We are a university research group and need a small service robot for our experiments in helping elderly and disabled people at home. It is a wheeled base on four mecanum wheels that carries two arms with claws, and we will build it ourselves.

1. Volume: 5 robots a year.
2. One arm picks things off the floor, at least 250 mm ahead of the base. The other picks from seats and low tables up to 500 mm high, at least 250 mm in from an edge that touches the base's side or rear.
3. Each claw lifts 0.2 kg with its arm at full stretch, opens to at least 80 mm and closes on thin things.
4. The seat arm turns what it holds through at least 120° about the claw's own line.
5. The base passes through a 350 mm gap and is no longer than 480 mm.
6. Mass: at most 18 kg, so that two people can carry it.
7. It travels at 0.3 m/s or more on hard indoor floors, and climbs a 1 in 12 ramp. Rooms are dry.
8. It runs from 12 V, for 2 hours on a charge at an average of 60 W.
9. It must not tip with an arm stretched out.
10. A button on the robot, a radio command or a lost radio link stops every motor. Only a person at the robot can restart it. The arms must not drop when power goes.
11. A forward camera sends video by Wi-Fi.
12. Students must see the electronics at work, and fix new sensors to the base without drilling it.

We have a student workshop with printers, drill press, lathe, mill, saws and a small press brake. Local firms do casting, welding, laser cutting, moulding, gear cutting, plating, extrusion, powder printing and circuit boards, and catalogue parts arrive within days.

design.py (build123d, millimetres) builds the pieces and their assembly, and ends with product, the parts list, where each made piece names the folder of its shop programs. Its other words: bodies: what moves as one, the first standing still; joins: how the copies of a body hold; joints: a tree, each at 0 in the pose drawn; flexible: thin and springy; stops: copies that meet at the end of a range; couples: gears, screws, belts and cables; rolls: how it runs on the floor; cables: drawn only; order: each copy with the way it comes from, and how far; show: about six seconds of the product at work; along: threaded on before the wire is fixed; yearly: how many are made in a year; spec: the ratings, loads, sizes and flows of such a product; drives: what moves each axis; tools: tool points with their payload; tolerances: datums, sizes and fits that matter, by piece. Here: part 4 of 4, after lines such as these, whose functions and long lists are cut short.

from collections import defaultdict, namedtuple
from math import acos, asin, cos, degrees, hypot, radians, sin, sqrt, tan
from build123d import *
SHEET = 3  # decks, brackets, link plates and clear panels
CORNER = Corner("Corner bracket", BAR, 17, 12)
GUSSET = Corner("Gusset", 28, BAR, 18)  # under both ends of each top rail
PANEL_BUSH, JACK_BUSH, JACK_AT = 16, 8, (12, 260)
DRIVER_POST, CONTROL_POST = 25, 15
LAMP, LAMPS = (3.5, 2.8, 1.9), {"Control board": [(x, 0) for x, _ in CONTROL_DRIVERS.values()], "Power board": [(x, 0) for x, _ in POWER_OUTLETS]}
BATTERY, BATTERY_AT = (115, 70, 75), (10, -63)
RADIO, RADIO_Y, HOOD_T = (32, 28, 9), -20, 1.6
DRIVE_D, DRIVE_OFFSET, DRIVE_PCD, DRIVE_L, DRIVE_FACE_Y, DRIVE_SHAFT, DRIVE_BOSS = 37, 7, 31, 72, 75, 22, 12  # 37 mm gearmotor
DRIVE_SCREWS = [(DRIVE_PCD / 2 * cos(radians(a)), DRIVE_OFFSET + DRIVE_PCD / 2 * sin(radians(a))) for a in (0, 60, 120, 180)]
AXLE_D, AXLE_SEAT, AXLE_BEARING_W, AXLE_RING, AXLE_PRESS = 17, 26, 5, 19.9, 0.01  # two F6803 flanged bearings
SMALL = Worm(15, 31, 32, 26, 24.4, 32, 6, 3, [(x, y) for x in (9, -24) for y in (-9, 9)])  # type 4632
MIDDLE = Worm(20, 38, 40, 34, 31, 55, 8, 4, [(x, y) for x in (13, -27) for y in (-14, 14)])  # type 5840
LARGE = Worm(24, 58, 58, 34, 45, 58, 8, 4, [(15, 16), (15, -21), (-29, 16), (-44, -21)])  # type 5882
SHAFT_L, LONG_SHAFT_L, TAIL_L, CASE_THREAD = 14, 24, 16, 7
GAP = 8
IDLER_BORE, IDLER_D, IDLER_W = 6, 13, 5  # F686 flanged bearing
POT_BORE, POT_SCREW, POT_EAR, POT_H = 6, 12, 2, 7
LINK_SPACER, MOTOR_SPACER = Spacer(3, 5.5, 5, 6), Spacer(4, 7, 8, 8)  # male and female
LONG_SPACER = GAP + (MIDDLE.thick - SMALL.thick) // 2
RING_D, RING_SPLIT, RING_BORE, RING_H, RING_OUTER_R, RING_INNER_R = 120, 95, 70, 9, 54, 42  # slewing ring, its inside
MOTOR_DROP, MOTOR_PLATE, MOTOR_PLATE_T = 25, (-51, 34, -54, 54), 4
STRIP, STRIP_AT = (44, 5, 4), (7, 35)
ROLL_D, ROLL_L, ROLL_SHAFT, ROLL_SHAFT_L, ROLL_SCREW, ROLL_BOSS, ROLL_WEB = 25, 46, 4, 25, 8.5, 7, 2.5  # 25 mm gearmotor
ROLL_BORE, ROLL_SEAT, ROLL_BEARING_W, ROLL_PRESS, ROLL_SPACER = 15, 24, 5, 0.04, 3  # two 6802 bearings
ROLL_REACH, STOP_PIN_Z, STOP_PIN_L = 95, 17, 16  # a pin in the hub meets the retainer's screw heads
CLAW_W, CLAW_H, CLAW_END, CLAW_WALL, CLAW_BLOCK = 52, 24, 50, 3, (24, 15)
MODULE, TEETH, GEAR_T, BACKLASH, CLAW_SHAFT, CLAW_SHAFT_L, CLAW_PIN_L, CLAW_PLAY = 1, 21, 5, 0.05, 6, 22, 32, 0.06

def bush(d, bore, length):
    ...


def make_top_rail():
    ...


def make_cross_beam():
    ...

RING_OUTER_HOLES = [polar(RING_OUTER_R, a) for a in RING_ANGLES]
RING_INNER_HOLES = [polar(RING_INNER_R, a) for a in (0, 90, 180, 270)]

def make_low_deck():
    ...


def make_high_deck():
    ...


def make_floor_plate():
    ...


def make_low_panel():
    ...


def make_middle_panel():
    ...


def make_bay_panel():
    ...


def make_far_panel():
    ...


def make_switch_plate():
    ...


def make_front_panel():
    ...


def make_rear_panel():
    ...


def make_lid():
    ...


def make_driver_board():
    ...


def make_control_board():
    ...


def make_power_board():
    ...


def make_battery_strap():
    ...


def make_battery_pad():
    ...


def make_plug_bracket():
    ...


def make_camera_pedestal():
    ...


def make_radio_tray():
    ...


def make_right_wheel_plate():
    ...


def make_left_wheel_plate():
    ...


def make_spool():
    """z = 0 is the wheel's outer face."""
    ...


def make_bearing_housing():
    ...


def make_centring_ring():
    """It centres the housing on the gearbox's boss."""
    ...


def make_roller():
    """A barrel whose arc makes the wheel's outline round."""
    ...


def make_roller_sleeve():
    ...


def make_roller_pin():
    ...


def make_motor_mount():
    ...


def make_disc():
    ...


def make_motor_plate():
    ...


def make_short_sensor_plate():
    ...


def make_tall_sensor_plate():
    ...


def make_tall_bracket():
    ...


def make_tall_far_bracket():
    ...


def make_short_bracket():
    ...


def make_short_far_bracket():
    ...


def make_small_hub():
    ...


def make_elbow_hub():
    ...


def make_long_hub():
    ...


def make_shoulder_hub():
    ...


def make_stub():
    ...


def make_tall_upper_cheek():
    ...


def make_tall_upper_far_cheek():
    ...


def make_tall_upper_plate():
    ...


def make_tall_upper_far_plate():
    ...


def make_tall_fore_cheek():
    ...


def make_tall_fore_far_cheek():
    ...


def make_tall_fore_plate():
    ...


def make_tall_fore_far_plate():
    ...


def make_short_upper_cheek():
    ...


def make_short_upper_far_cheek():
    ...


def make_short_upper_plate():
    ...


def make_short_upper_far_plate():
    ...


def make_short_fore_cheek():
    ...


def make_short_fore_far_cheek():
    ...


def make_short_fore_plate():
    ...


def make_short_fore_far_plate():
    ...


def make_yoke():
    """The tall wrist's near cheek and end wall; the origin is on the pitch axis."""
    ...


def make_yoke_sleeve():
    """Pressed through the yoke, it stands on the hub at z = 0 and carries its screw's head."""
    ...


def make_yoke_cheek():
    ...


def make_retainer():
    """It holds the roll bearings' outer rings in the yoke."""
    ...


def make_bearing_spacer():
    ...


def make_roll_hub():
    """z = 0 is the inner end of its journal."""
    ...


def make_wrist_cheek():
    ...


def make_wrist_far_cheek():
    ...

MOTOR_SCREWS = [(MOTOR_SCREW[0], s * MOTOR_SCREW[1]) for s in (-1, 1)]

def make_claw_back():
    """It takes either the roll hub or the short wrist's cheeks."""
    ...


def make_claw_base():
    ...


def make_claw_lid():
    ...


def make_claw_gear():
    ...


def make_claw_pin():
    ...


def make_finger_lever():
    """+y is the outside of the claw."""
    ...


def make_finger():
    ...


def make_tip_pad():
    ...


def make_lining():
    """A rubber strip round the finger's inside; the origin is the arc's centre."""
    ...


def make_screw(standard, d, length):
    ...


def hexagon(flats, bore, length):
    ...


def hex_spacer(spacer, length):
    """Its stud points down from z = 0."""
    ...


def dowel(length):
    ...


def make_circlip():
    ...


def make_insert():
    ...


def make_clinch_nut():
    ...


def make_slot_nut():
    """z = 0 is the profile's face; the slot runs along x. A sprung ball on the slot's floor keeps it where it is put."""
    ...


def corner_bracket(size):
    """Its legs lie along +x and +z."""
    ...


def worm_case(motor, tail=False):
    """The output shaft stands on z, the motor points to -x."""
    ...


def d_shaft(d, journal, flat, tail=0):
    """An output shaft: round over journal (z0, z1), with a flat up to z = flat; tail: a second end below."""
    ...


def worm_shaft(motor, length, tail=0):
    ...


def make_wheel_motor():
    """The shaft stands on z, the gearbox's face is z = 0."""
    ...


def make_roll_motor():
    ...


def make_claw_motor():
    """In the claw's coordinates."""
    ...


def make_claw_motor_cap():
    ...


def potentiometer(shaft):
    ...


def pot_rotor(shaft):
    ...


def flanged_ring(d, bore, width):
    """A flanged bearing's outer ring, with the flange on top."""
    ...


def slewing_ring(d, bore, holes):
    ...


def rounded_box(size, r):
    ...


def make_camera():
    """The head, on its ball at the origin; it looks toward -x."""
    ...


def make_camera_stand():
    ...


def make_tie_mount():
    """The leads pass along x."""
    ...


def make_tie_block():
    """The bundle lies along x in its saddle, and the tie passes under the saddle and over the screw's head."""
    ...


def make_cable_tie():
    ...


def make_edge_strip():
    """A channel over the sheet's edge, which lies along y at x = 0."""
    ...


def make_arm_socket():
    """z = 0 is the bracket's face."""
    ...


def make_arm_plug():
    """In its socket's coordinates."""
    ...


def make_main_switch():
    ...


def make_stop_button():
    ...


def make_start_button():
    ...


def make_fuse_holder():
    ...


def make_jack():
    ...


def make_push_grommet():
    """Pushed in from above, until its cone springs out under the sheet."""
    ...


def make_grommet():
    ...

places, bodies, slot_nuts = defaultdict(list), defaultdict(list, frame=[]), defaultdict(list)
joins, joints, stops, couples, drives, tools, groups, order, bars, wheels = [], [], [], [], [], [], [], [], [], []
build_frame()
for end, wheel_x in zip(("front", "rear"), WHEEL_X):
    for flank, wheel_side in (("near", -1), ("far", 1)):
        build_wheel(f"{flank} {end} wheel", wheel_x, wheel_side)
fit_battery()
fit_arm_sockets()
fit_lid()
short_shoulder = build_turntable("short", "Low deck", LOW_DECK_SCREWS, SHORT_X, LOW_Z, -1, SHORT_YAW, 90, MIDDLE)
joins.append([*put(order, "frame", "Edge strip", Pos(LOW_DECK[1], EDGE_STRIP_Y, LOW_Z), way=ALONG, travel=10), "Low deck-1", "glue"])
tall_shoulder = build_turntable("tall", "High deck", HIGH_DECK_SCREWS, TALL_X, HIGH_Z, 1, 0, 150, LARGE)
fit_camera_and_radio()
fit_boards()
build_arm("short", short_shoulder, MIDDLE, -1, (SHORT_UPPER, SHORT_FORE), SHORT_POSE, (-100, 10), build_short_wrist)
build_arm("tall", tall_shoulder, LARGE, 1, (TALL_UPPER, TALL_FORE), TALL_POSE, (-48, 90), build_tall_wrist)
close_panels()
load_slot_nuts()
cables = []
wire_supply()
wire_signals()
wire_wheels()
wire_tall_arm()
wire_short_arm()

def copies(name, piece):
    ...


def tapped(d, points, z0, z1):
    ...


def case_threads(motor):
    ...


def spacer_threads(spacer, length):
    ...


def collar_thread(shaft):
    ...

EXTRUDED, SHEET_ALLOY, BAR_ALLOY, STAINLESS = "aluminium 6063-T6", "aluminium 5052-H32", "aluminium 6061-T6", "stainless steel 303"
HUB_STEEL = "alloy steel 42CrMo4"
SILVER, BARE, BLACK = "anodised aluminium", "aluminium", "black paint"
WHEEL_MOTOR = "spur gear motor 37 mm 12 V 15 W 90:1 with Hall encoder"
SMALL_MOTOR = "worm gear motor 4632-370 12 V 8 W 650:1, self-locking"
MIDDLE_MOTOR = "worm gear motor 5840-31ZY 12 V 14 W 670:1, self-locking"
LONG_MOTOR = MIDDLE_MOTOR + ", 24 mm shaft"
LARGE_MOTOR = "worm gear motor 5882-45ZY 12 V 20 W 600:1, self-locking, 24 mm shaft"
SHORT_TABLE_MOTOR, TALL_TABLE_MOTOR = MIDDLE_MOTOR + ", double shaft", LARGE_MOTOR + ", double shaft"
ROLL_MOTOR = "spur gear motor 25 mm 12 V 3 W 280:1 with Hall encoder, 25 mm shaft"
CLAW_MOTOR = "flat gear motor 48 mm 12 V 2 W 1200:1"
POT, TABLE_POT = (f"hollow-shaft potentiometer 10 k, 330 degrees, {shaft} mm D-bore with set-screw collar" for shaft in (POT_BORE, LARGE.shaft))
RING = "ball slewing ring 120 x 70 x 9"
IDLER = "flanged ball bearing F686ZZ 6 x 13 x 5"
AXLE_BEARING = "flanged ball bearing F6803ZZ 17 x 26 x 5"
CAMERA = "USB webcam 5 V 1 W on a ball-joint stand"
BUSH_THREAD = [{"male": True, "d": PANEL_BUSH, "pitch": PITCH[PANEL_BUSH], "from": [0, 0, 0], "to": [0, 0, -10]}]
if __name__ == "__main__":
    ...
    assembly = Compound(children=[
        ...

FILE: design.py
        *copies("Top rail", make_top_rail()),  # Top rail
        *copies("Cross beam", make_cross_beam()),  # Cross beam
        *copies("Corner bracket", corner_bracket(CORNER)),  # Corner bracket
        *copies("Gusset", corner_bracket(GUSSET)),  # Gusset
        *copies("Tie block", make_tie_block()),  # Tie block
        *copies("Clinch nut", make_clinch_nut()),  # Clinch nut
        *copies("Button M5x8", make_screw("ISO7380", 5, 8)),  # Button M5x8
        *copies("Floor plate", make_floor_plate()),  # Floor plate
        *copies("Spool", make_spool()),  # Spool
        *copies("Left wheel plate", make_left_wheel_plate()),  # Left wheel plate
        *copies("Cap M4x8", make_screw("ISO4762", 4, 8)),  # Cap M4x8
        *copies("Roller sleeve", make_roller_sleeve()),  # Roller sleeve
        *copies("Roller", make_roller()),  # Roller
        *copies("Roller pin", make_roller_pin()),  # Roller pin
        *copies("Button M3x6", make_screw("ISO7380", 3, 6)),  # Button M3x6
        *copies("Motor mount", make_motor_mount()),  # Motor mount
        *copies("Wheel motor", make_wheel_motor()),  # Wheel motor
        *copies("Wheel motor shaft", d_shaft(SMALL.shaft, (-11.9, 6), DRIVE_SHAFT)),  # Wheel motor shaft
        *copies("Button M3x8", make_screw("ISO7380", 3, 8)),  # Button M3x8
        *copies("Set screw M5x6", make_screw("ISO4026", 5, 6)),  # Set screw M5x6
        *copies("Bearing housing", make_bearing_housing()),  # Bearing housing
        *copies("Wheel bearing", flanged_ring(AXLE_SEAT, AXLE_RING + 0.1, AXLE_BEARING_W)),  # Wheel bearing
        *copies("Wheel bearing inner", bush(AXLE_RING, AXLE_D, AXLE_BEARING_W)),  # Wheel bearing inner
        *copies("Circlip", make_circlip()),  # Circlip
        *copies("Centring ring", make_centring_ring()),  # Centring ring
        *copies("Right wheel plate", make_right_wheel_plate()),  # Right wheel plate
        *copies("Battery", rounded_box(BATTERY, 5)),  # Battery
        *copies("Battery strap", make_battery_strap()),  # Battery strap
        *copies("Battery pad", make_battery_pad()),  # Battery pad
        *copies("Plug bracket", make_plug_bracket()),  # Plug bracket
        *copies("Arm socket", make_arm_socket()),  # Arm socket
        *copies("Arm plug", make_arm_plug()),  # Arm plug
        *copies("Cable tie", make_cable_tie()),  # Cable tie
        *copies("Edge strip", make_edge_strip()),  # Edge strip
        *copies("Lid", make_lid()),  # Lid
        *copies("Main switch", make_main_switch()),  # Main switch
        *copies("Panel nut", hexagon(19, PANEL_BUSH, 4)),  # Panel nut
        *copies("Grommet", make_grommet()),  # Grommet
        *copies("Small grommet", make_push_grommet()),  # Small grommet
        *copies("Low deck", make_low_deck()),  # Low deck
        *copies("Short turntable motor", worm_case(MIDDLE, tail=True)),  # Short turntable motor
        *copies("Short turntable shaft", worm_shaft(MIDDLE, SHAFT_L, TAIL_L)),  # Short turntable shaft
        *copies("Short sensor plate", make_short_sensor_plate()),  # Short sensor plate
        *copies("Tall turntable motor", worm_case(LARGE, tail=True)),  # Tall turntable motor
        *copies("Tall turntable shaft", worm_shaft(LARGE, LONG_SHAFT_L, TAIL_L)),  # Tall turntable shaft
        *copies("Tall sensor plate", make_tall_sensor_plate()),  # Tall sensor plate
        *copies("Motor plate", make_motor_plate()),  # Motor plate
        *copies("Motor spacer", hex_spacer(MOTOR_SPACER, MOTOR_DROP)),  # Motor spacer
        *copies("Long hub", make_long_hub()),  # Long hub
        *copies("Dowel 3x8", dowel(8)),  # Dowel 3x8
        *copies("Turntable sensor", potentiometer(LARGE.shaft)),  # Turntable sensor
        *copies("Turntable sensor rotor", pot_rotor(LARGE.shaft)),  # Turntable sensor rotor
        *copies("Angle sensor", potentiometer(POT_BORE)),  # Angle sensor
        *copies("Angle sensor rotor", pot_rotor(POT_BORE)),  # Angle sensor rotor
        *copies("Button M3x5", make_screw("ISO7380", 3, 5)),  # Button M3x5
        *copies("Small hub", make_small_hub()),  # Small hub
        *copies("Set screw M3x8", make_screw("ISO4026", 3, 8)),  # Set screw M3x8
        *copies("Slewing ring", slewing_ring(RING_D, RING_SPLIT + 0.1, RING_OUTER_HOLES)),  # Slewing ring
        *copies("Slewing ring inner", slewing_ring(RING_SPLIT, RING_BORE, RING_INNER_HOLES)),  # Slewing ring inner
        *copies("Button M4x10", make_screw("ISO7380", 4, 10)),  # Button M4x10
        *copies("Disc", make_disc()),  # Disc
        *copies("Button M4x12", make_screw("ISO7380", 4, 12)),  # Button M4x12
        *copies("Button M3x10", make_screw("ISO7380", 3, 10)),  # Button M3x10
        *copies("High deck", make_high_deck()),  # High deck
        *copies("Camera pedestal", make_camera_pedestal()),  # Camera pedestal
        *copies("Camera stand", make_camera_stand()),  # Camera stand
        *copies("Camera", make_camera()),  # Camera
        *copies("Button M5x25", make_screw("ISO7380", 5, 25)),  # Button M5x25
        *copies("Radio tray", make_radio_tray()),  # Radio tray
        *copies("Radio", rounded_box(RADIO, 1)),  # Radio
        *copies("Low panel", make_low_panel()),  # Low panel
        *copies("Standoff 25", hexagon(4.7, 3, DRIVER_POST)),  # Standoff 25
        *copies("Driver board", make_driver_board()),  # Driver board
        *copies("Bay panel", make_bay_panel()),  # Bay panel
        *copies("Middle panel", make_middle_panel()),  # Middle panel
        *copies("Standoff 15", hexagon(4.7, 3, CONTROL_POST)),  # Standoff 15
        *copies("Control board", make_control_board()),  # Control board
        *copies("Signal lamp", rounded_box(LAMP, 0.3)),  # Signal lamp
        *copies("Far panel", make_far_panel()),  # Far panel
        *copies("Switch plate", make_switch_plate()),  # Switch plate
        *copies("Front panel", make_front_panel()),  # Front panel
        *copies("Rear panel", make_rear_panel()),  # Rear panel
        *copies("Stop button", make_stop_button()),  # Stop button
        *copies("Start button", make_start_button()),  # Start button
        *copies("Fuse holder", make_fuse_holder()),  # Fuse holder
        *copies("Charge fuse holder", make_fuse_holder()),  # Charge fuse holder
        *copies("Charge socket", make_jack()),  # Charge socket
        *copies("Socket nut", hexagon(13, JACK_BUSH, 4)),  # Socket nut
        *copies("Power board", make_power_board()),  # Power board
        *copies("Tie mount", make_tie_mount()),  # Tie mount
        *copies("Long worm motor", worm_case(MIDDLE)),  # Long worm motor
        *copies("Long worm shaft", worm_shaft(MIDDLE, LONG_SHAFT_L)),  # Long worm shaft
        *copies("Short bracket", make_short_bracket()),  # Short bracket
        *copies("Button M4x8", make_screw("ISO7380", 4, 8)),  # Button M4x8
        *copies("Short far bracket", make_short_far_bracket()),  # Short far bracket
        *copies("Stub", make_stub()),  # Stub
        *copies("Dowel 3x6", dowel(6)),  # Dowel 3x6
        *copies("Countersunk M3x8", make_screw("ISO10642", 3, 8)),  # Countersunk M3x8
        *copies("Light strip", rounded_box(STRIP, 0.5)),  # Light strip
        *copies("Short upper cheek", make_short_upper_cheek()),  # Short upper cheek
        *copies("Shoulder hub", make_shoulder_hub()),  # Shoulder hub
        *copies("Set screw M3x4", make_screw("ISO4026", 3, 4)),  # Set screw M3x4
        *copies("Short upper far cheek", make_short_upper_far_cheek()),  # Short upper far cheek
        *copies("Idler bearing", flanged_ring(IDLER_D, 8.4, IDLER_W)),  # Idler bearing
        *copies("Idler bearing inner", bush(8.3, IDLER_BORE, IDLER_W)),  # Idler bearing inner
        *copies("Small worm motor", worm_case(SMALL)),  # Small worm motor
        *copies("Small worm shaft", worm_shaft(SMALL, SHAFT_L)),  # Small worm shaft
        *copies("Short upper plate", make_short_upper_plate()),  # Short upper plate
        *copies("Short upper far plate", make_short_upper_far_plate()),  # Short upper far plate
        *copies("Long spacer", hex_spacer(LINK_SPACER, LONG_SPACER)),  # Long spacer
        *copies("Dowel 3x18", dowel(18)),  # Dowel 3x18
        *copies("Short fore cheek", make_short_fore_cheek()),  # Short fore cheek
        *copies("Short fore far cheek", make_short_fore_far_cheek()),  # Short fore far cheek
        *copies("Short fore plate", make_short_fore_plate()),  # Short fore plate
        *copies("Short fore far plate", make_short_fore_far_plate()),  # Short fore far plate
        *copies("Spacer", hex_spacer(LINK_SPACER, GAP)),  # Spacer
        *copies("Dowel 3x14", dowel(14)),  # Dowel 3x14
        *copies("Wrist cheek", make_wrist_cheek()),  # Wrist cheek
        *copies("Wrist far cheek", make_wrist_far_cheek()),  # Wrist far cheek
        *copies("Claw back", make_claw_back()),  # Claw back
        *copies("Claw base", make_claw_base()),  # Claw base
        *copies("Insert", make_insert()),  # Insert
        *copies("Orange finger", make_finger()),  # Orange finger
        *copies("Lining", make_lining()),  # Lining
        *copies("Tip pad", make_tip_pad()),  # Tip pad
        *copies("Finger lever", make_finger_lever()),  # Finger lever
        *copies("Claw gear", make_claw_gear()),  # Claw gear
        *copies("Dowel 3x10", dowel(10)),  # Dowel 3x10
        *copies("Set screw M4x12", make_screw("ISO4026", 4, 12)),  # Set screw M4x12
        *copies("Claw pin", make_claw_pin()),  # Claw pin
        *copies("Claw lid", make_claw_lid()),  # Claw lid
        *copies("Claw motor", make_claw_motor()),  # Claw motor
        *copies("Claw motor shaft", d_shaft(CLAW_SHAFT, (-7.9, SHEET), CLAW_SHAFT_L)),  # Claw motor shaft
        *copies("Claw motor cap", make_claw_motor_cap()),  # Claw motor cap
        *copies("Cap M3x30", make_screw("ISO4762", 3, 30)),  # Cap M3x30
        *copies("Large worm motor", worm_case(LARGE)),  # Large worm motor
        *copies("Large worm shaft", worm_shaft(LARGE, LONG_SHAFT_L)),  # Large worm shaft
        *copies("Tall bracket", make_tall_bracket()),  # Tall bracket
        *copies("Tall far bracket", make_tall_far_bracket()),  # Tall far bracket
        *copies("Tall upper cheek", make_tall_upper_cheek()),  # Tall upper cheek
        *copies("Tall upper far cheek", make_tall_upper_far_cheek()),  # Tall upper far cheek
        *copies("Middle worm motor", worm_case(MIDDLE)),  # Middle worm motor
        *copies("Middle worm shaft", worm_shaft(MIDDLE, SHAFT_L)),  # Middle worm shaft
        *copies("Tall upper plate", make_tall_upper_plate()),  # Tall upper plate
        *copies("Tall upper far plate", make_tall_upper_far_plate()),  # Tall upper far plate
        *copies("Elbow hub", make_elbow_hub()),  # Elbow hub
        *copies("Set screw M3x10", make_screw("ISO4026", 3, 10)),  # Set screw M3x10
        *copies("Tall fore cheek", make_tall_fore_cheek()),  # Tall fore cheek
        *copies("Tall fore far cheek", make_tall_fore_far_cheek()),  # Tall fore far cheek
        *copies("Tall fore plate", make_tall_fore_plate()),  # Tall fore plate
        *copies("Tall fore far plate", make_tall_fore_far_plate()),  # Tall fore far plate
        *copies("Yoke", make_yoke()),  # Yoke
        *copies("Yoke sleeve", make_yoke_sleeve()),  # Yoke sleeve
        *copies("Roll motor", make_roll_motor()),  # Roll motor
        *copies("Roll motor shaft", d_shaft(ROLL_SHAFT, (-9.9, 4), ROLL_SHAFT_L)),  # Roll motor shaft
        *copies("Roll bearing", bush(ROLL_SEAT, 18, ROLL_BEARING_W)),  # Roll bearing
        *copies("Roll bearing inner", bush(17.9, ROLL_BORE, ROLL_BEARING_W)),  # Roll bearing inner
        *copies("Bearing spacer", make_bearing_spacer()),  # Bearing spacer
        *copies("Retainer", make_retainer()),  # Retainer
        *copies("Cap M3x6", make_screw("ISO4762", 3, 6)),  # Cap M3x6
        *copies("Dowel 3x16", dowel(STOP_PIN_L)),  # Dowel 3x16
        *copies("Yoke cheek", make_yoke_cheek()),  # Yoke cheek
        *copies("Roll hub", make_roll_hub()),  # Roll hub
        *copies("Set screw M3x6", make_screw("ISO4026", 3, 6)),  # Set screw M3x6
        *copies("Blue finger", make_finger()),  # Blue finger
        *copies("Slot nut", make_slot_nut()),  # Slot nut
    ])

product = {
    "name": "Dual-arm mecanum wheel service robot",
    "yearly": 5,
    "pieces": {
        "Sill": {"folder": "sill", "material": EXTRUDED, "finish": SILVER},
        "Inner rail": {"folder": "inner_rail", "material": EXTRUDED, "finish": SILVER},
        "Front post": {"folder": "front_post", "material": EXTRUDED, "finish": SILVER},
        "Bottom rail": {"folder": "bottom_rail", "material": EXTRUDED, "finish": SILVER},
        "Step post": {"folder": "step_post", "material": EXTRUDED, "finish": SILVER},
        "Post": {"folder": "post", "material": EXTRUDED, "finish": SILVER},
        "Low rail": {"folder": "low_rail", "material": EXTRUDED, "finish": SILVER},
        "Head beam": {"folder": "head_beam", "material": EXTRUDED, "finish": SILVER},
        "Top rail": {"folder": "top_rail", "material": EXTRUDED, "finish": SILVER},
        "Cross beam": {"folder": "cross_beam", "material": EXTRUDED, "finish": SILVER},
        "Corner bracket": {"bought": "corner bracket 20 x 20 x 17, die-cast", "finish": "aluminium", "material": "aluminium A380", "grams": 6},
        "Gusset": {"bought": "corner bracket 28 x 28 x 20, die-cast", "finish": "aluminium", "material": "aluminium A380", "grams": 11},
        "Tie block": {"bought": "screw-on saddle block for cable ties, M5", "finish": "black plastic", "material": "PA6", "grams": 2},
        "Floor plate": {"folder": "floor_plate", "material": SHEET_ALLOY, "finish": BARE},
        "Spool": {"folder": "spool", "material": BAR_ALLOY, "finish": BARE},
        "Left wheel plate": {"folder": "left_wheel_plate", "material": SHEET_ALLOY, "finish": BARE},
        "Roller sleeve": {"folder": "roller_sleeve", "material": "brass C360", "finish": "brass"},
        "Roller": {"folder": "roller", "material": "rubber NR", "finish": "#34353a rubber"},
        "Roller pin": {"folder": "roller_pin", "material": STAINLESS, "finish": "stainless steel"},
        "Motor mount": {"folder": "motor_mount", "material": SHEET_ALLOY, "finish": BARE},
        "Wheel motor": {"bought": WHEEL_MOTOR, "finish": "zinc steel", "material": "steel", "grams": 200, "threads": tapped(3, DRIVE_SCREWS, 0, -CASE_THREAD)},
        "Wheel motor shaft": {"bought": WHEEL_MOTOR, "finish": "steel", "material": "steel", "grams": 8},
        "Bearing housing": {"folder": "bearing_housing", "material": BAR_ALLOY, "finish": BARE},
        "Wheel bearing": {"bought": AXLE_BEARING, "finish": "steel", "material": "steel", "grams": 6},
        "Wheel bearing inner": {"bought": AXLE_BEARING, "finish": "steel", "material": "steel", "grams": 3},
        "Circlip": {"bought": "circlip DIN 471 17 x 1", "finish": "blackened steel", "material": "spring steel", "grams": 0.8, "flexible": True},
        "Centring ring": {"folder": "centring_ring", "material": BAR_ALLOY, "finish": BARE},
        "Right wheel plate": {"folder": "right_wheel_plate", "material": SHEET_ALLOY, "finish": BARE},
        "Battery": {"bought": "lithium battery pack 12 V 162 Wh, 18 cells, with protection board and thermistor", "finish": "#1355d8 plastic", "material": "PVC", "grams": 950},
        "Battery strap": {"folder": "battery_strap", "material": SHEET_ALLOY, "finish": BARE},
        "Battery pad": {"folder": "battery_pad", "material": "foam", "finish": "black foam"},
        "Plug bracket": {"folder": "plug_bracket", "material": SHEET_ALLOY, "finish": BARE},
        "Arm socket": {"bought": "keyed panel socket, 24 ways of 5 A", "finish": "black plastic", "material": "PA6", "grams": 7},
        "Arm plug": {"bought": "keyed cable plug with latch, 24 ways of 5 A", "finish": "black plastic", "material": "PA6", "grams": 6},
        "Cable tie": {"bought": "cable tie 2.5 mm", "finish": "white plastic", "material": "PA6", "grams": 0.3, "flexible": True},
        "Edge strip": {"bought": "self-adhesive edge strip for 3 mm sheet", "finish": "white plastic", "material": "PVC", "grams": 2},
        "Lid": {"folder": "lid", "material": "acrylic", "finish": "clear"},
        "Main switch": {"bought": "rotary main switch 12 V 32 A, M16 bush", "finish": "#b4b6b8 plastic", "material": "PA6", "grams": 25, "threads": BUSH_THREAD},
        "Panel nut": {"bought": "panel nut M16x1", "finish": "nickel", "material": "brass C360", "grams": 4, "threads": tapped(PANEL_BUSH, [(0, 0)], 0, 4)},
        "Grommet": {"bought": "open grommet 25 x 21 for 3 mm sheet", "finish": "black rubber", "material": "rubber", "grams": 2},
        "Small grommet": {"bought": "push-in grommet 12 x 8 for 3 mm sheet", "finish": "black rubber", "material": "rubber", "grams": 1},
        "Low deck": {"folder": "low_deck", "material": SHEET_ALLOY, "finish": BARE},
        "Short turntable motor": {"bought": SHORT_TABLE_MOTOR, "finish": "zinc steel", "material": "steel", "grams": 345, "threads": case_threads(MIDDLE)},
        "Short turntable shaft": {"bought": SHORT_TABLE_MOTOR, "finish": "steel", "material": "steel", "grams": 24},
        "Short sensor plate": {"folder": "short_sensor_plate", "material": SHEET_ALLOY, "finish": BARE},
        "Tall turntable motor": {"bought": TALL_TABLE_MOTOR, "finish": "aluminium", "material": "steel", "grams": 720, "threads": case_threads(LARGE)},
        "Tall turntable shaft": {"bought": TALL_TABLE_MOTOR, "finish": "steel", "material": "steel", "grams": 28},
        "Tall sensor plate": {"folder": "tall_sensor_plate", "material": SHEET_ALLOY, "finish": BARE},
        "Motor plate": {"folder": "motor_plate", "material": SHEET_ALLOY, "finish": BARE},
        "Motor spacer": {"bought": "hexagon spacer M4 x 25, male and female", "finish": "zinc steel", "material": "steel", "grams": 8, "threads": spacer_threads(MOTOR_SPACER, MOTOR_DROP)},
        "Long hub": {"folder": "long_hub", "material": HUB_STEEL, "finish": "nickel"},
        "Turntable sensor": {"bought": TABLE_POT, "finish": "black plastic", "material": "PA6", "grams": 4},
        "Turntable sensor rotor": {"bought": TABLE_POT, "finish": "aluminium", "material": BAR_ALLOY, "grams": 2, "threads": collar_thread(LARGE.shaft)},
        "Angle sensor": {"bought": POT, "finish": "black plastic", "material": "PA6", "grams": 4},
        "Angle sensor rotor": {"bought": POT, "finish": "aluminium", "material": BAR_ALLOY, "grams": 1.6, "threads": collar_thread(POT_BORE)},
        "Small hub": {"folder": "small_hub", "material": HUB_STEEL, "finish": "nickel"},
        "Slewing ring": {"bought": RING, "finish": "aluminium", "material": "aluminium 6061-T6", "grams": 90, "threads": tapped(4, RING_OUTER_HOLES, 0, RING_H - 1)},
        "Slewing ring inner": {"bought": RING, "finish": "aluminium", "material": "aluminium 6061-T6", "grams": 70, "threads": tapped(4, RING_INNER_HOLES, RING_H - 1, 0)},
        "Disc": {"folder": "disc", "material": SHEET_ALLOY, "finish": BLACK},
        "High deck": {"folder": "high_deck", "material": SHEET_ALLOY, "finish": BARE},
        "Camera pedestal": {"folder": "camera_pedestal", "material": "PETG", "finish": "#c9c4b4 plastic"},
        "Camera stand": {"bought": CAMERA, "finish": "#c8a868 paint", "material": "ABS", "grams": 35, "threads": tapped(5, [(0, 0)], 0, 9)},
        "Camera": {"bought": CAMERA, "finish": "#c8a868 paint", "material": "ABS", "grams": 45},
        "Radio tray": {"folder": "radio_tray", "material": "PETG", "finish": "white plastic"},

        "Radio": {"bought": "Wi-Fi serial and video link module 5 V 1.5 W", "finish": "black plastic", "material": "ABS", "grams": 12},
        "Low panel": {"folder": "low_panel", "material": "acrylic", "finish": "clear"},
        "Standoff 25": {"bought": "hexagon spacer M3 x 25, tapped through", "finish": "nickel", "material": "brass C360", "grams": 2.5, "threads": tapped(3, [(0, 0)], 0, DRIVER_POST)},
        "Driver board": {"folder": "driver_board", "material": "FR4", "finish": "green"},
        "Bay panel": {"folder": "bay_panel", "material": "acrylic", "finish": "clear"},
        "Middle panel": {"folder": "middle_panel", "material": "acrylic", "finish": "clear"},
        "Standoff 15": {"bought": "hexagon spacer M3 x 15, tapped through", "finish": "nickel", "material": "brass C360", "grams": 1.5, "threads": tapped(3, [(0, 0)], 0, CONTROL_POST)},
        "Control board": {"folder": "control_board", "material": "FR4", "finish": "blue"},
        "Signal lamp": {"bought": "surface-mount LED 3.5 x 2.8", "finish": "white plastic", "material": "PA6", "grams": 0.03},
        "Far panel": {"folder": "far_panel", "material": "acrylic", "finish": "clear"},
        "Switch plate": {"folder": "switch_plate", "material": SHEET_ALLOY, "finish": BARE},
        "Front panel": {"folder": "front_panel", "material": "acrylic", "finish": "clear"},
        "Rear panel": {"folder": "rear_panel", "material": "acrylic", "finish": "clear"},
        "Stop button": {"bought": "latching stop button, opening contact 3 A, M16 bush", "finish": "red plastic", "material": "PA6", "grams": 20, "threads": BUSH_THREAD},
        "Start button": {"bought": "push button, closing contact 3 A, M16 bush", "finish": "green plastic", "material": "PA6", "grams": 12, "threads": BUSH_THREAD},
        "Fuse holder": {"bought": "panel fuse holder with fuse 25 A, M16 bush", "finish": "black plastic", "material": "PA6", "grams": 14, "threads": BUSH_THREAD},
        "Charge fuse holder": {"bought": "panel fuse holder with fuse 5 A, M16 bush", "finish": "black plastic", "material": "PA6", "grams": 14, "threads": BUSH_THREAD},
        "Charge socket": {"bought": "JACK 5.5x2.1"},
        "Socket nut": {"bought": "ISO4035 M8x1"},
        "Power board": {"folder": "power_board", "material": "FR4", "finish": "green"},
        "Tie mount": {"bought": "self-adhesive cable tie mount 15 x 15", "finish": "white plastic", "material": "PA6", "grams": 1},
        "Long worm motor": {"bought": LONG_MOTOR, "finish": "zinc steel", "material": "steel", "grams": 345, "threads": case_threads(MIDDLE)},
        "Long worm shaft": {"bought": LONG_MOTOR, "finish": "steel", "material": "steel", "grams": 16},
        "Short bracket": {"folder": "short_bracket", "material": SHEET_ALLOY, "finish": BLACK},
        "Short far bracket": {"folder": "short_far_bracket", "material": SHEET_ALLOY, "finish": BLACK},
        "Stub": {"folder": "stub", "material": STAINLESS, "finish": "stainless steel"},
        "Light strip": {"bought": "self-adhesive LED bar 5 V 0.2 W", "finish": "white plastic", "material": "PA6", "grams": 2},
        "Short upper cheek": {"folder": "short_upper_cheek", "material": SHEET_ALLOY, "finish": BARE},
        "Shoulder hub": {"folder": "shoulder_hub", "material": HUB_STEEL, "finish": "nickel"},
        "Short upper far cheek": {"folder": "short_upper_far_cheek", "material": SHEET_ALLOY, "finish": BARE},
        "Idler bearing": {"bought": IDLER, "finish": "steel", "material": "steel", "grams": 2},
        "Idler bearing inner": {"bought": IDLER, "finish": "steel", "material": "steel", "grams": 1},
        "Small worm motor": {"bought": SMALL_MOTOR, "finish": "zinc steel", "material": "steel", "grams": 155, "threads": case_threads(SMALL)},
        "Small worm shaft": {"bought": SMALL_MOTOR, "finish": "steel", "material": "steel", "grams": 6},
        "Short upper plate": {"folder": "short_upper_plate", "material": SHEET_ALLOY, "finish": BARE},
        "Short upper far plate": {"folder": "short_upper_far_plate", "material": SHEET_ALLOY, "finish": BARE},
        "Long spacer": {"bought": "hexagon spacer M3 x 12, male and female", "finish": "zinc steel", "material": "steel", "grams": 2.4, "threads": spacer_threads(LINK_SPACER, LONG_SPACER)},
        "Short fore cheek": {"folder": "short_fore_cheek", "material": SHEET_ALLOY, "finish": BARE},
        "Short fore far cheek": {"folder": "short_fore_far_cheek", "material": SHEET_ALLOY, "finish": BARE},
        "Short fore plate": {"folder": "short_fore_plate", "material": SHEET_ALLOY, "finish": BARE},
        "Short fore far plate": {"folder": "short_fore_far_plate", "material": SHEET_ALLOY, "finish": BARE},
        "Spacer": {"bought": "hexagon spacer M3 x 8, male and female", "finish": "zinc steel", "material": "steel", "grams": 1.6, "threads": spacer_threads(LINK_SPACER, GAP)},
        "Wrist cheek": {"folder": "wrist_cheek", "material": SHEET_ALLOY, "finish": BARE},
        "Wrist far cheek": {"folder": "wrist_far_cheek", "material": SHEET_ALLOY, "finish": BARE},
        "Claw back": {"folder": "claw_back", "material": SHEET_ALLOY, "finish": BARE},
        "Claw base": {"folder": "claw_base", "material": "PETG", "finish": "black plastic"},
        "Insert": {"bought": "INSERT M3x4"},
        "Clinch nut": {"bought": "CLINCH M5"},
        "Orange finger": {"folder": "finger", "material": "PETG", "finish": "#f0563e plastic"},
        "Lining": {"folder": "lining", "material": "rubber NR", "finish": "black rubber"},
        "Tip pad": {"folder": "tip_pad", "material": "rubber NR", "finish": "black rubber"},
        "Finger lever": {"folder": "finger_lever", "material": BAR_ALLOY, "finish": BARE},
        "Claw gear": {"folder": "claw_gear", "material": "brass C360", "finish": "brass"},
        "Claw pin": {"folder": "claw_pin", "material": STAINLESS, "finish": "stainless steel"},
        "Claw lid": {"folder": "claw_lid", "material": "acetal (POM)", "finish": "black plastic"},
        "Claw motor": {"bought": CLAW_MOTOR, "finish": "aluminium", "material": "steel", "grams": 85, "threads": tapped(3, MOTOR_SCREWS, CLAW_H / 2, CLAW_H / 2 + CASE_THREAD)},
        "Claw motor shaft": {"bought": CLAW_MOTOR, "finish": "steel", "material": "steel", "grams": 6},
        "Claw motor cap": {"bought": CLAW_MOTOR, "finish": "black plastic", "material": "PA6", "grams": 4},
        "Large worm motor": {"bought": LARGE_MOTOR, "finish": "aluminium", "material": "steel", "grams": 720, "threads": case_threads(LARGE)},
        "Large worm shaft": {"bought": LARGE_MOTOR, "finish": "steel", "material": "steel", "grams": 16},
        "Tall bracket": {"folder": "tall_bracket", "material": SHEET_ALLOY, "finish": BLACK},
        "Tall far bracket": {"folder": "tall_far_bracket", "material": SHEET_ALLOY, "finish": BLACK},
        "Tall upper cheek": {"folder": "tall_upper_cheek", "material": SHEET_ALLOY, "finish": BARE},
        "Tall upper far cheek": {"folder": "tall_upper_far_cheek", "material": SHEET_ALLOY, "finish": BARE},
        "Middle worm motor": {"bought": MIDDLE_MOTOR, "finish": "zinc steel", "material": "steel", "grams": 345, "threads": case_threads(MIDDLE)},
        "Middle worm shaft": {"bought": MIDDLE_MOTOR, "finish": "steel", "material": "steel", "grams": 12},
        "Tall upper plate": {"folder": "tall_upper_plate", "material": SHEET_ALLOY, "finish": BARE},
        "Tall upper far plate": {"folder": "tall_upper_far_plate", "material": SHEET_ALLOY, "finish": BARE},
        "Elbow hub": {"folder": "elbow_hub", "material": HUB_STEEL, "finish": "nickel"},
        "Tall fore cheek": {"folder": "tall_fore_cheek", "material": SHEET_ALLOY, "finish": BARE},
        "Tall fore far cheek": {"folder": "tall_fore_far_cheek", "material": SHEET_ALLOY, "finish": BARE},
        "Tall fore plate": {"folder": "tall_fore_plate", "material": SHEET_ALLOY, "finish": BARE},
        "Tall fore far plate": {"folder": "tall_fore_far_plate", "material": SHEET_ALLOY, "finish": BARE},
        "Yoke": {"folder": "yoke", "material": "PA12", "finish": "white plastic"},
        "Yoke sleeve": {"folder": "yoke_sleeve", "material": STAINLESS, "finish": "stainless steel"},
        "Roll motor": {"bought": ROLL_MOTOR, "finish": "zinc steel", "material": "steel", "grams": 80, "threads": tapped(3, [(-ROLL_SCREW, 0), (ROLL_SCREW, 0)], 0, -CASE_THREAD)},
        "Roll motor shaft": {"bought": ROLL_MOTOR, "finish": "steel", "material": "steel", "grams": 3},
        "Roll bearing": {"bought": "BEARING 6802"},
        "Roll bearing inner": {"bought": "BEARING 6802"},
        "Bearing spacer": {"folder": "bearing_spacer", "material": BAR_ALLOY, "finish": BARE},
        "Retainer": {"folder": "retainer", "material": SHEET_ALLOY, "finish": BARE},
        "Yoke cheek": {"folder": "yoke_cheek", "material": SHEET_ALLOY, "finish": BARE},
        "Roll hub": {"folder": "roll_hub", "material": BAR_ALLOY, "finish": BARE},
        "Blue finger": {"folder": "finger", "material": "PETG", "finish": "#b8d8ee plastic"},
        "Slot nut": {"bought": "roll-in slot nut M5 with sprung ball, for slot 6", "finish": "zinc steel", "material": "steel", "grams": 2, "threads": tapped(5, [(0, 0)], -0.6, -4.8)},
        "Button M3x10": {"bought": "ISO7380 M3x10", "finish": "stainless steel"},
        "Button M3x5": {"bought": "ISO7380 M3x5", "finish": "stainless steel"},
        "Button M3x6": {"bought": "ISO7380 M3x6", "finish": "stainless steel"},
        "Button M3x8": {"bought": "ISO7380 M3x8", "finish": "stainless steel"},
        "Button M4x10": {"bought": "ISO7380 M4x10", "finish": "stainless steel"},
        "Button M4x12": {"bought": "ISO7380 M4x12", "finish": "stainless steel"},
        "Button M4x8": {"bought": "ISO7380 M4x8", "finish": "stainless steel"},
        "Button M5x25": {"bought": "ISO7380 M5x25", "finish": "stainless steel"},
        "Button M5x8": {"bought": "ISO7380 M5x8", "finish": "stainless steel"},
        "Cap M3x30": {"bought": "ISO4762 M3x30", "finish": "stainless steel"},
        "Cap M3x6": {"bought": "ISO4762 M3x6", "finish": "stainless steel"},
        "Cap M4x8": {"bought": "ISO4762 M4x8", "finish": "stainless steel"},
        "Cap M5x25": {"bought": "ISO4762 M5x25", "finish": "stainless steel"},
        "Countersunk M3x8": {"bought": "ISO10642 M3x8", "finish": "stainless steel"},
        "Dowel 3x6": {"bought": "ISO2338 3x6"},
        "Dowel 3x8": {"bought": "ISO2338 3x8"},
        "Dowel 3x10": {"bought": "ISO2338 3x10"},
        "Dowel 3x14": {"bought": "ISO2338 3x14"},
        "Dowel 3x16": {"bought": "ISO2338 3x16"},
        "Dowel 3x18": {"bought": "ISO2338 3x18"},
        "Set screw M3x10": {"bought": "ISO4026 M3x10", "finish": "stainless steel"},
        "Set screw M3x4": {"bought": "ISO4026 M3x4", "finish": "stainless steel"},
        "Set screw M3x6": {"bought": "ISO4026 M3x6", "finish": "stainless steel"},
        "Set screw M3x8": {"bought": "ISO4026 M3x8", "finish": "stainless steel"},
        "Set screw M4x12": {"bought": "ISO4026 M4x12", "finish": "stainless steel"},
        "Set screw M5x6": {"bought": "ISO4026 M5x6", "finish": "stainless steel"},
    },
    "bodies": bodies,
    "joins": joins,  # set screws and the screws of hubs, rollers and stubs also have thread-locking compound
    "joints": joints,
    "stops": stops,
    "couples": couples,
    "drives": drives,
    "tools": tools,
    "rolls": {"along": [1, 0, 0], "wheels": wheels},  # each roller turns on its own pin, and the base also travels sideways and turns on the spot
    "cables": cables,
    # Two pieces that share two dowels are fastened together bare, drilled and reamed through both, and marked as a pair
    "tolerances": {
        "together": [
            *[[link + " far plate", link + " far cheek"] for link in ("Tall upper", "Tall fore", "Short upper", "Short fore")],
            ["Shoulder hub", "Tall upper cheek"],
            ["Shoulder hub", "Short upper cheek"],
            ["Elbow hub", "Tall fore cheek"],
            ["Elbow hub", "Disc"],
            ["Long hub", "Disc"],
            ["Claw gear", "Finger lever"],
        ]
    },
    "order": groups + order,  # the leads are laid and plugged in with the arms' plugs, before the far and front panels go on
    "show": [
        {"move": {"roll": -250, "short shoulder": -50, "short elbow": -45, "tall turntable": 60, "tall claw": 20}, "seconds": 1.5},
        {"move": {"short shoulder": -72, "short elbow": -33, "short wrist": -5, "tall shoulder": 35, "tall elbow": 40, "tall wrist": -25}, "seconds": 1.2},
        {"move": {"short claw": -20, "tall claw": 0}, "seconds": 0.8},
        {"move": {"short shoulder": -15, "short elbow": -20, "short wrist": -35, "short turntable": 60, "tall turntable": -100, "tall shoulder": 10, "tall roll": 90}, "seconds": 1.8},
        {"move": {"roll": 0, "short turntable": 0, "short shoulder": 0, "short elbow": 0, "short wrist": 0, "short claw": 0, "tall turntable": 0, "tall shoulder": 0, "tall elbow": 0, "tall wrist": 0, "tall roll": 0}, "seconds": 1.7},
    ],
    "spec": {"grams": 15800, "volts": 12, "watts": 60, "run_hours": 2},
}
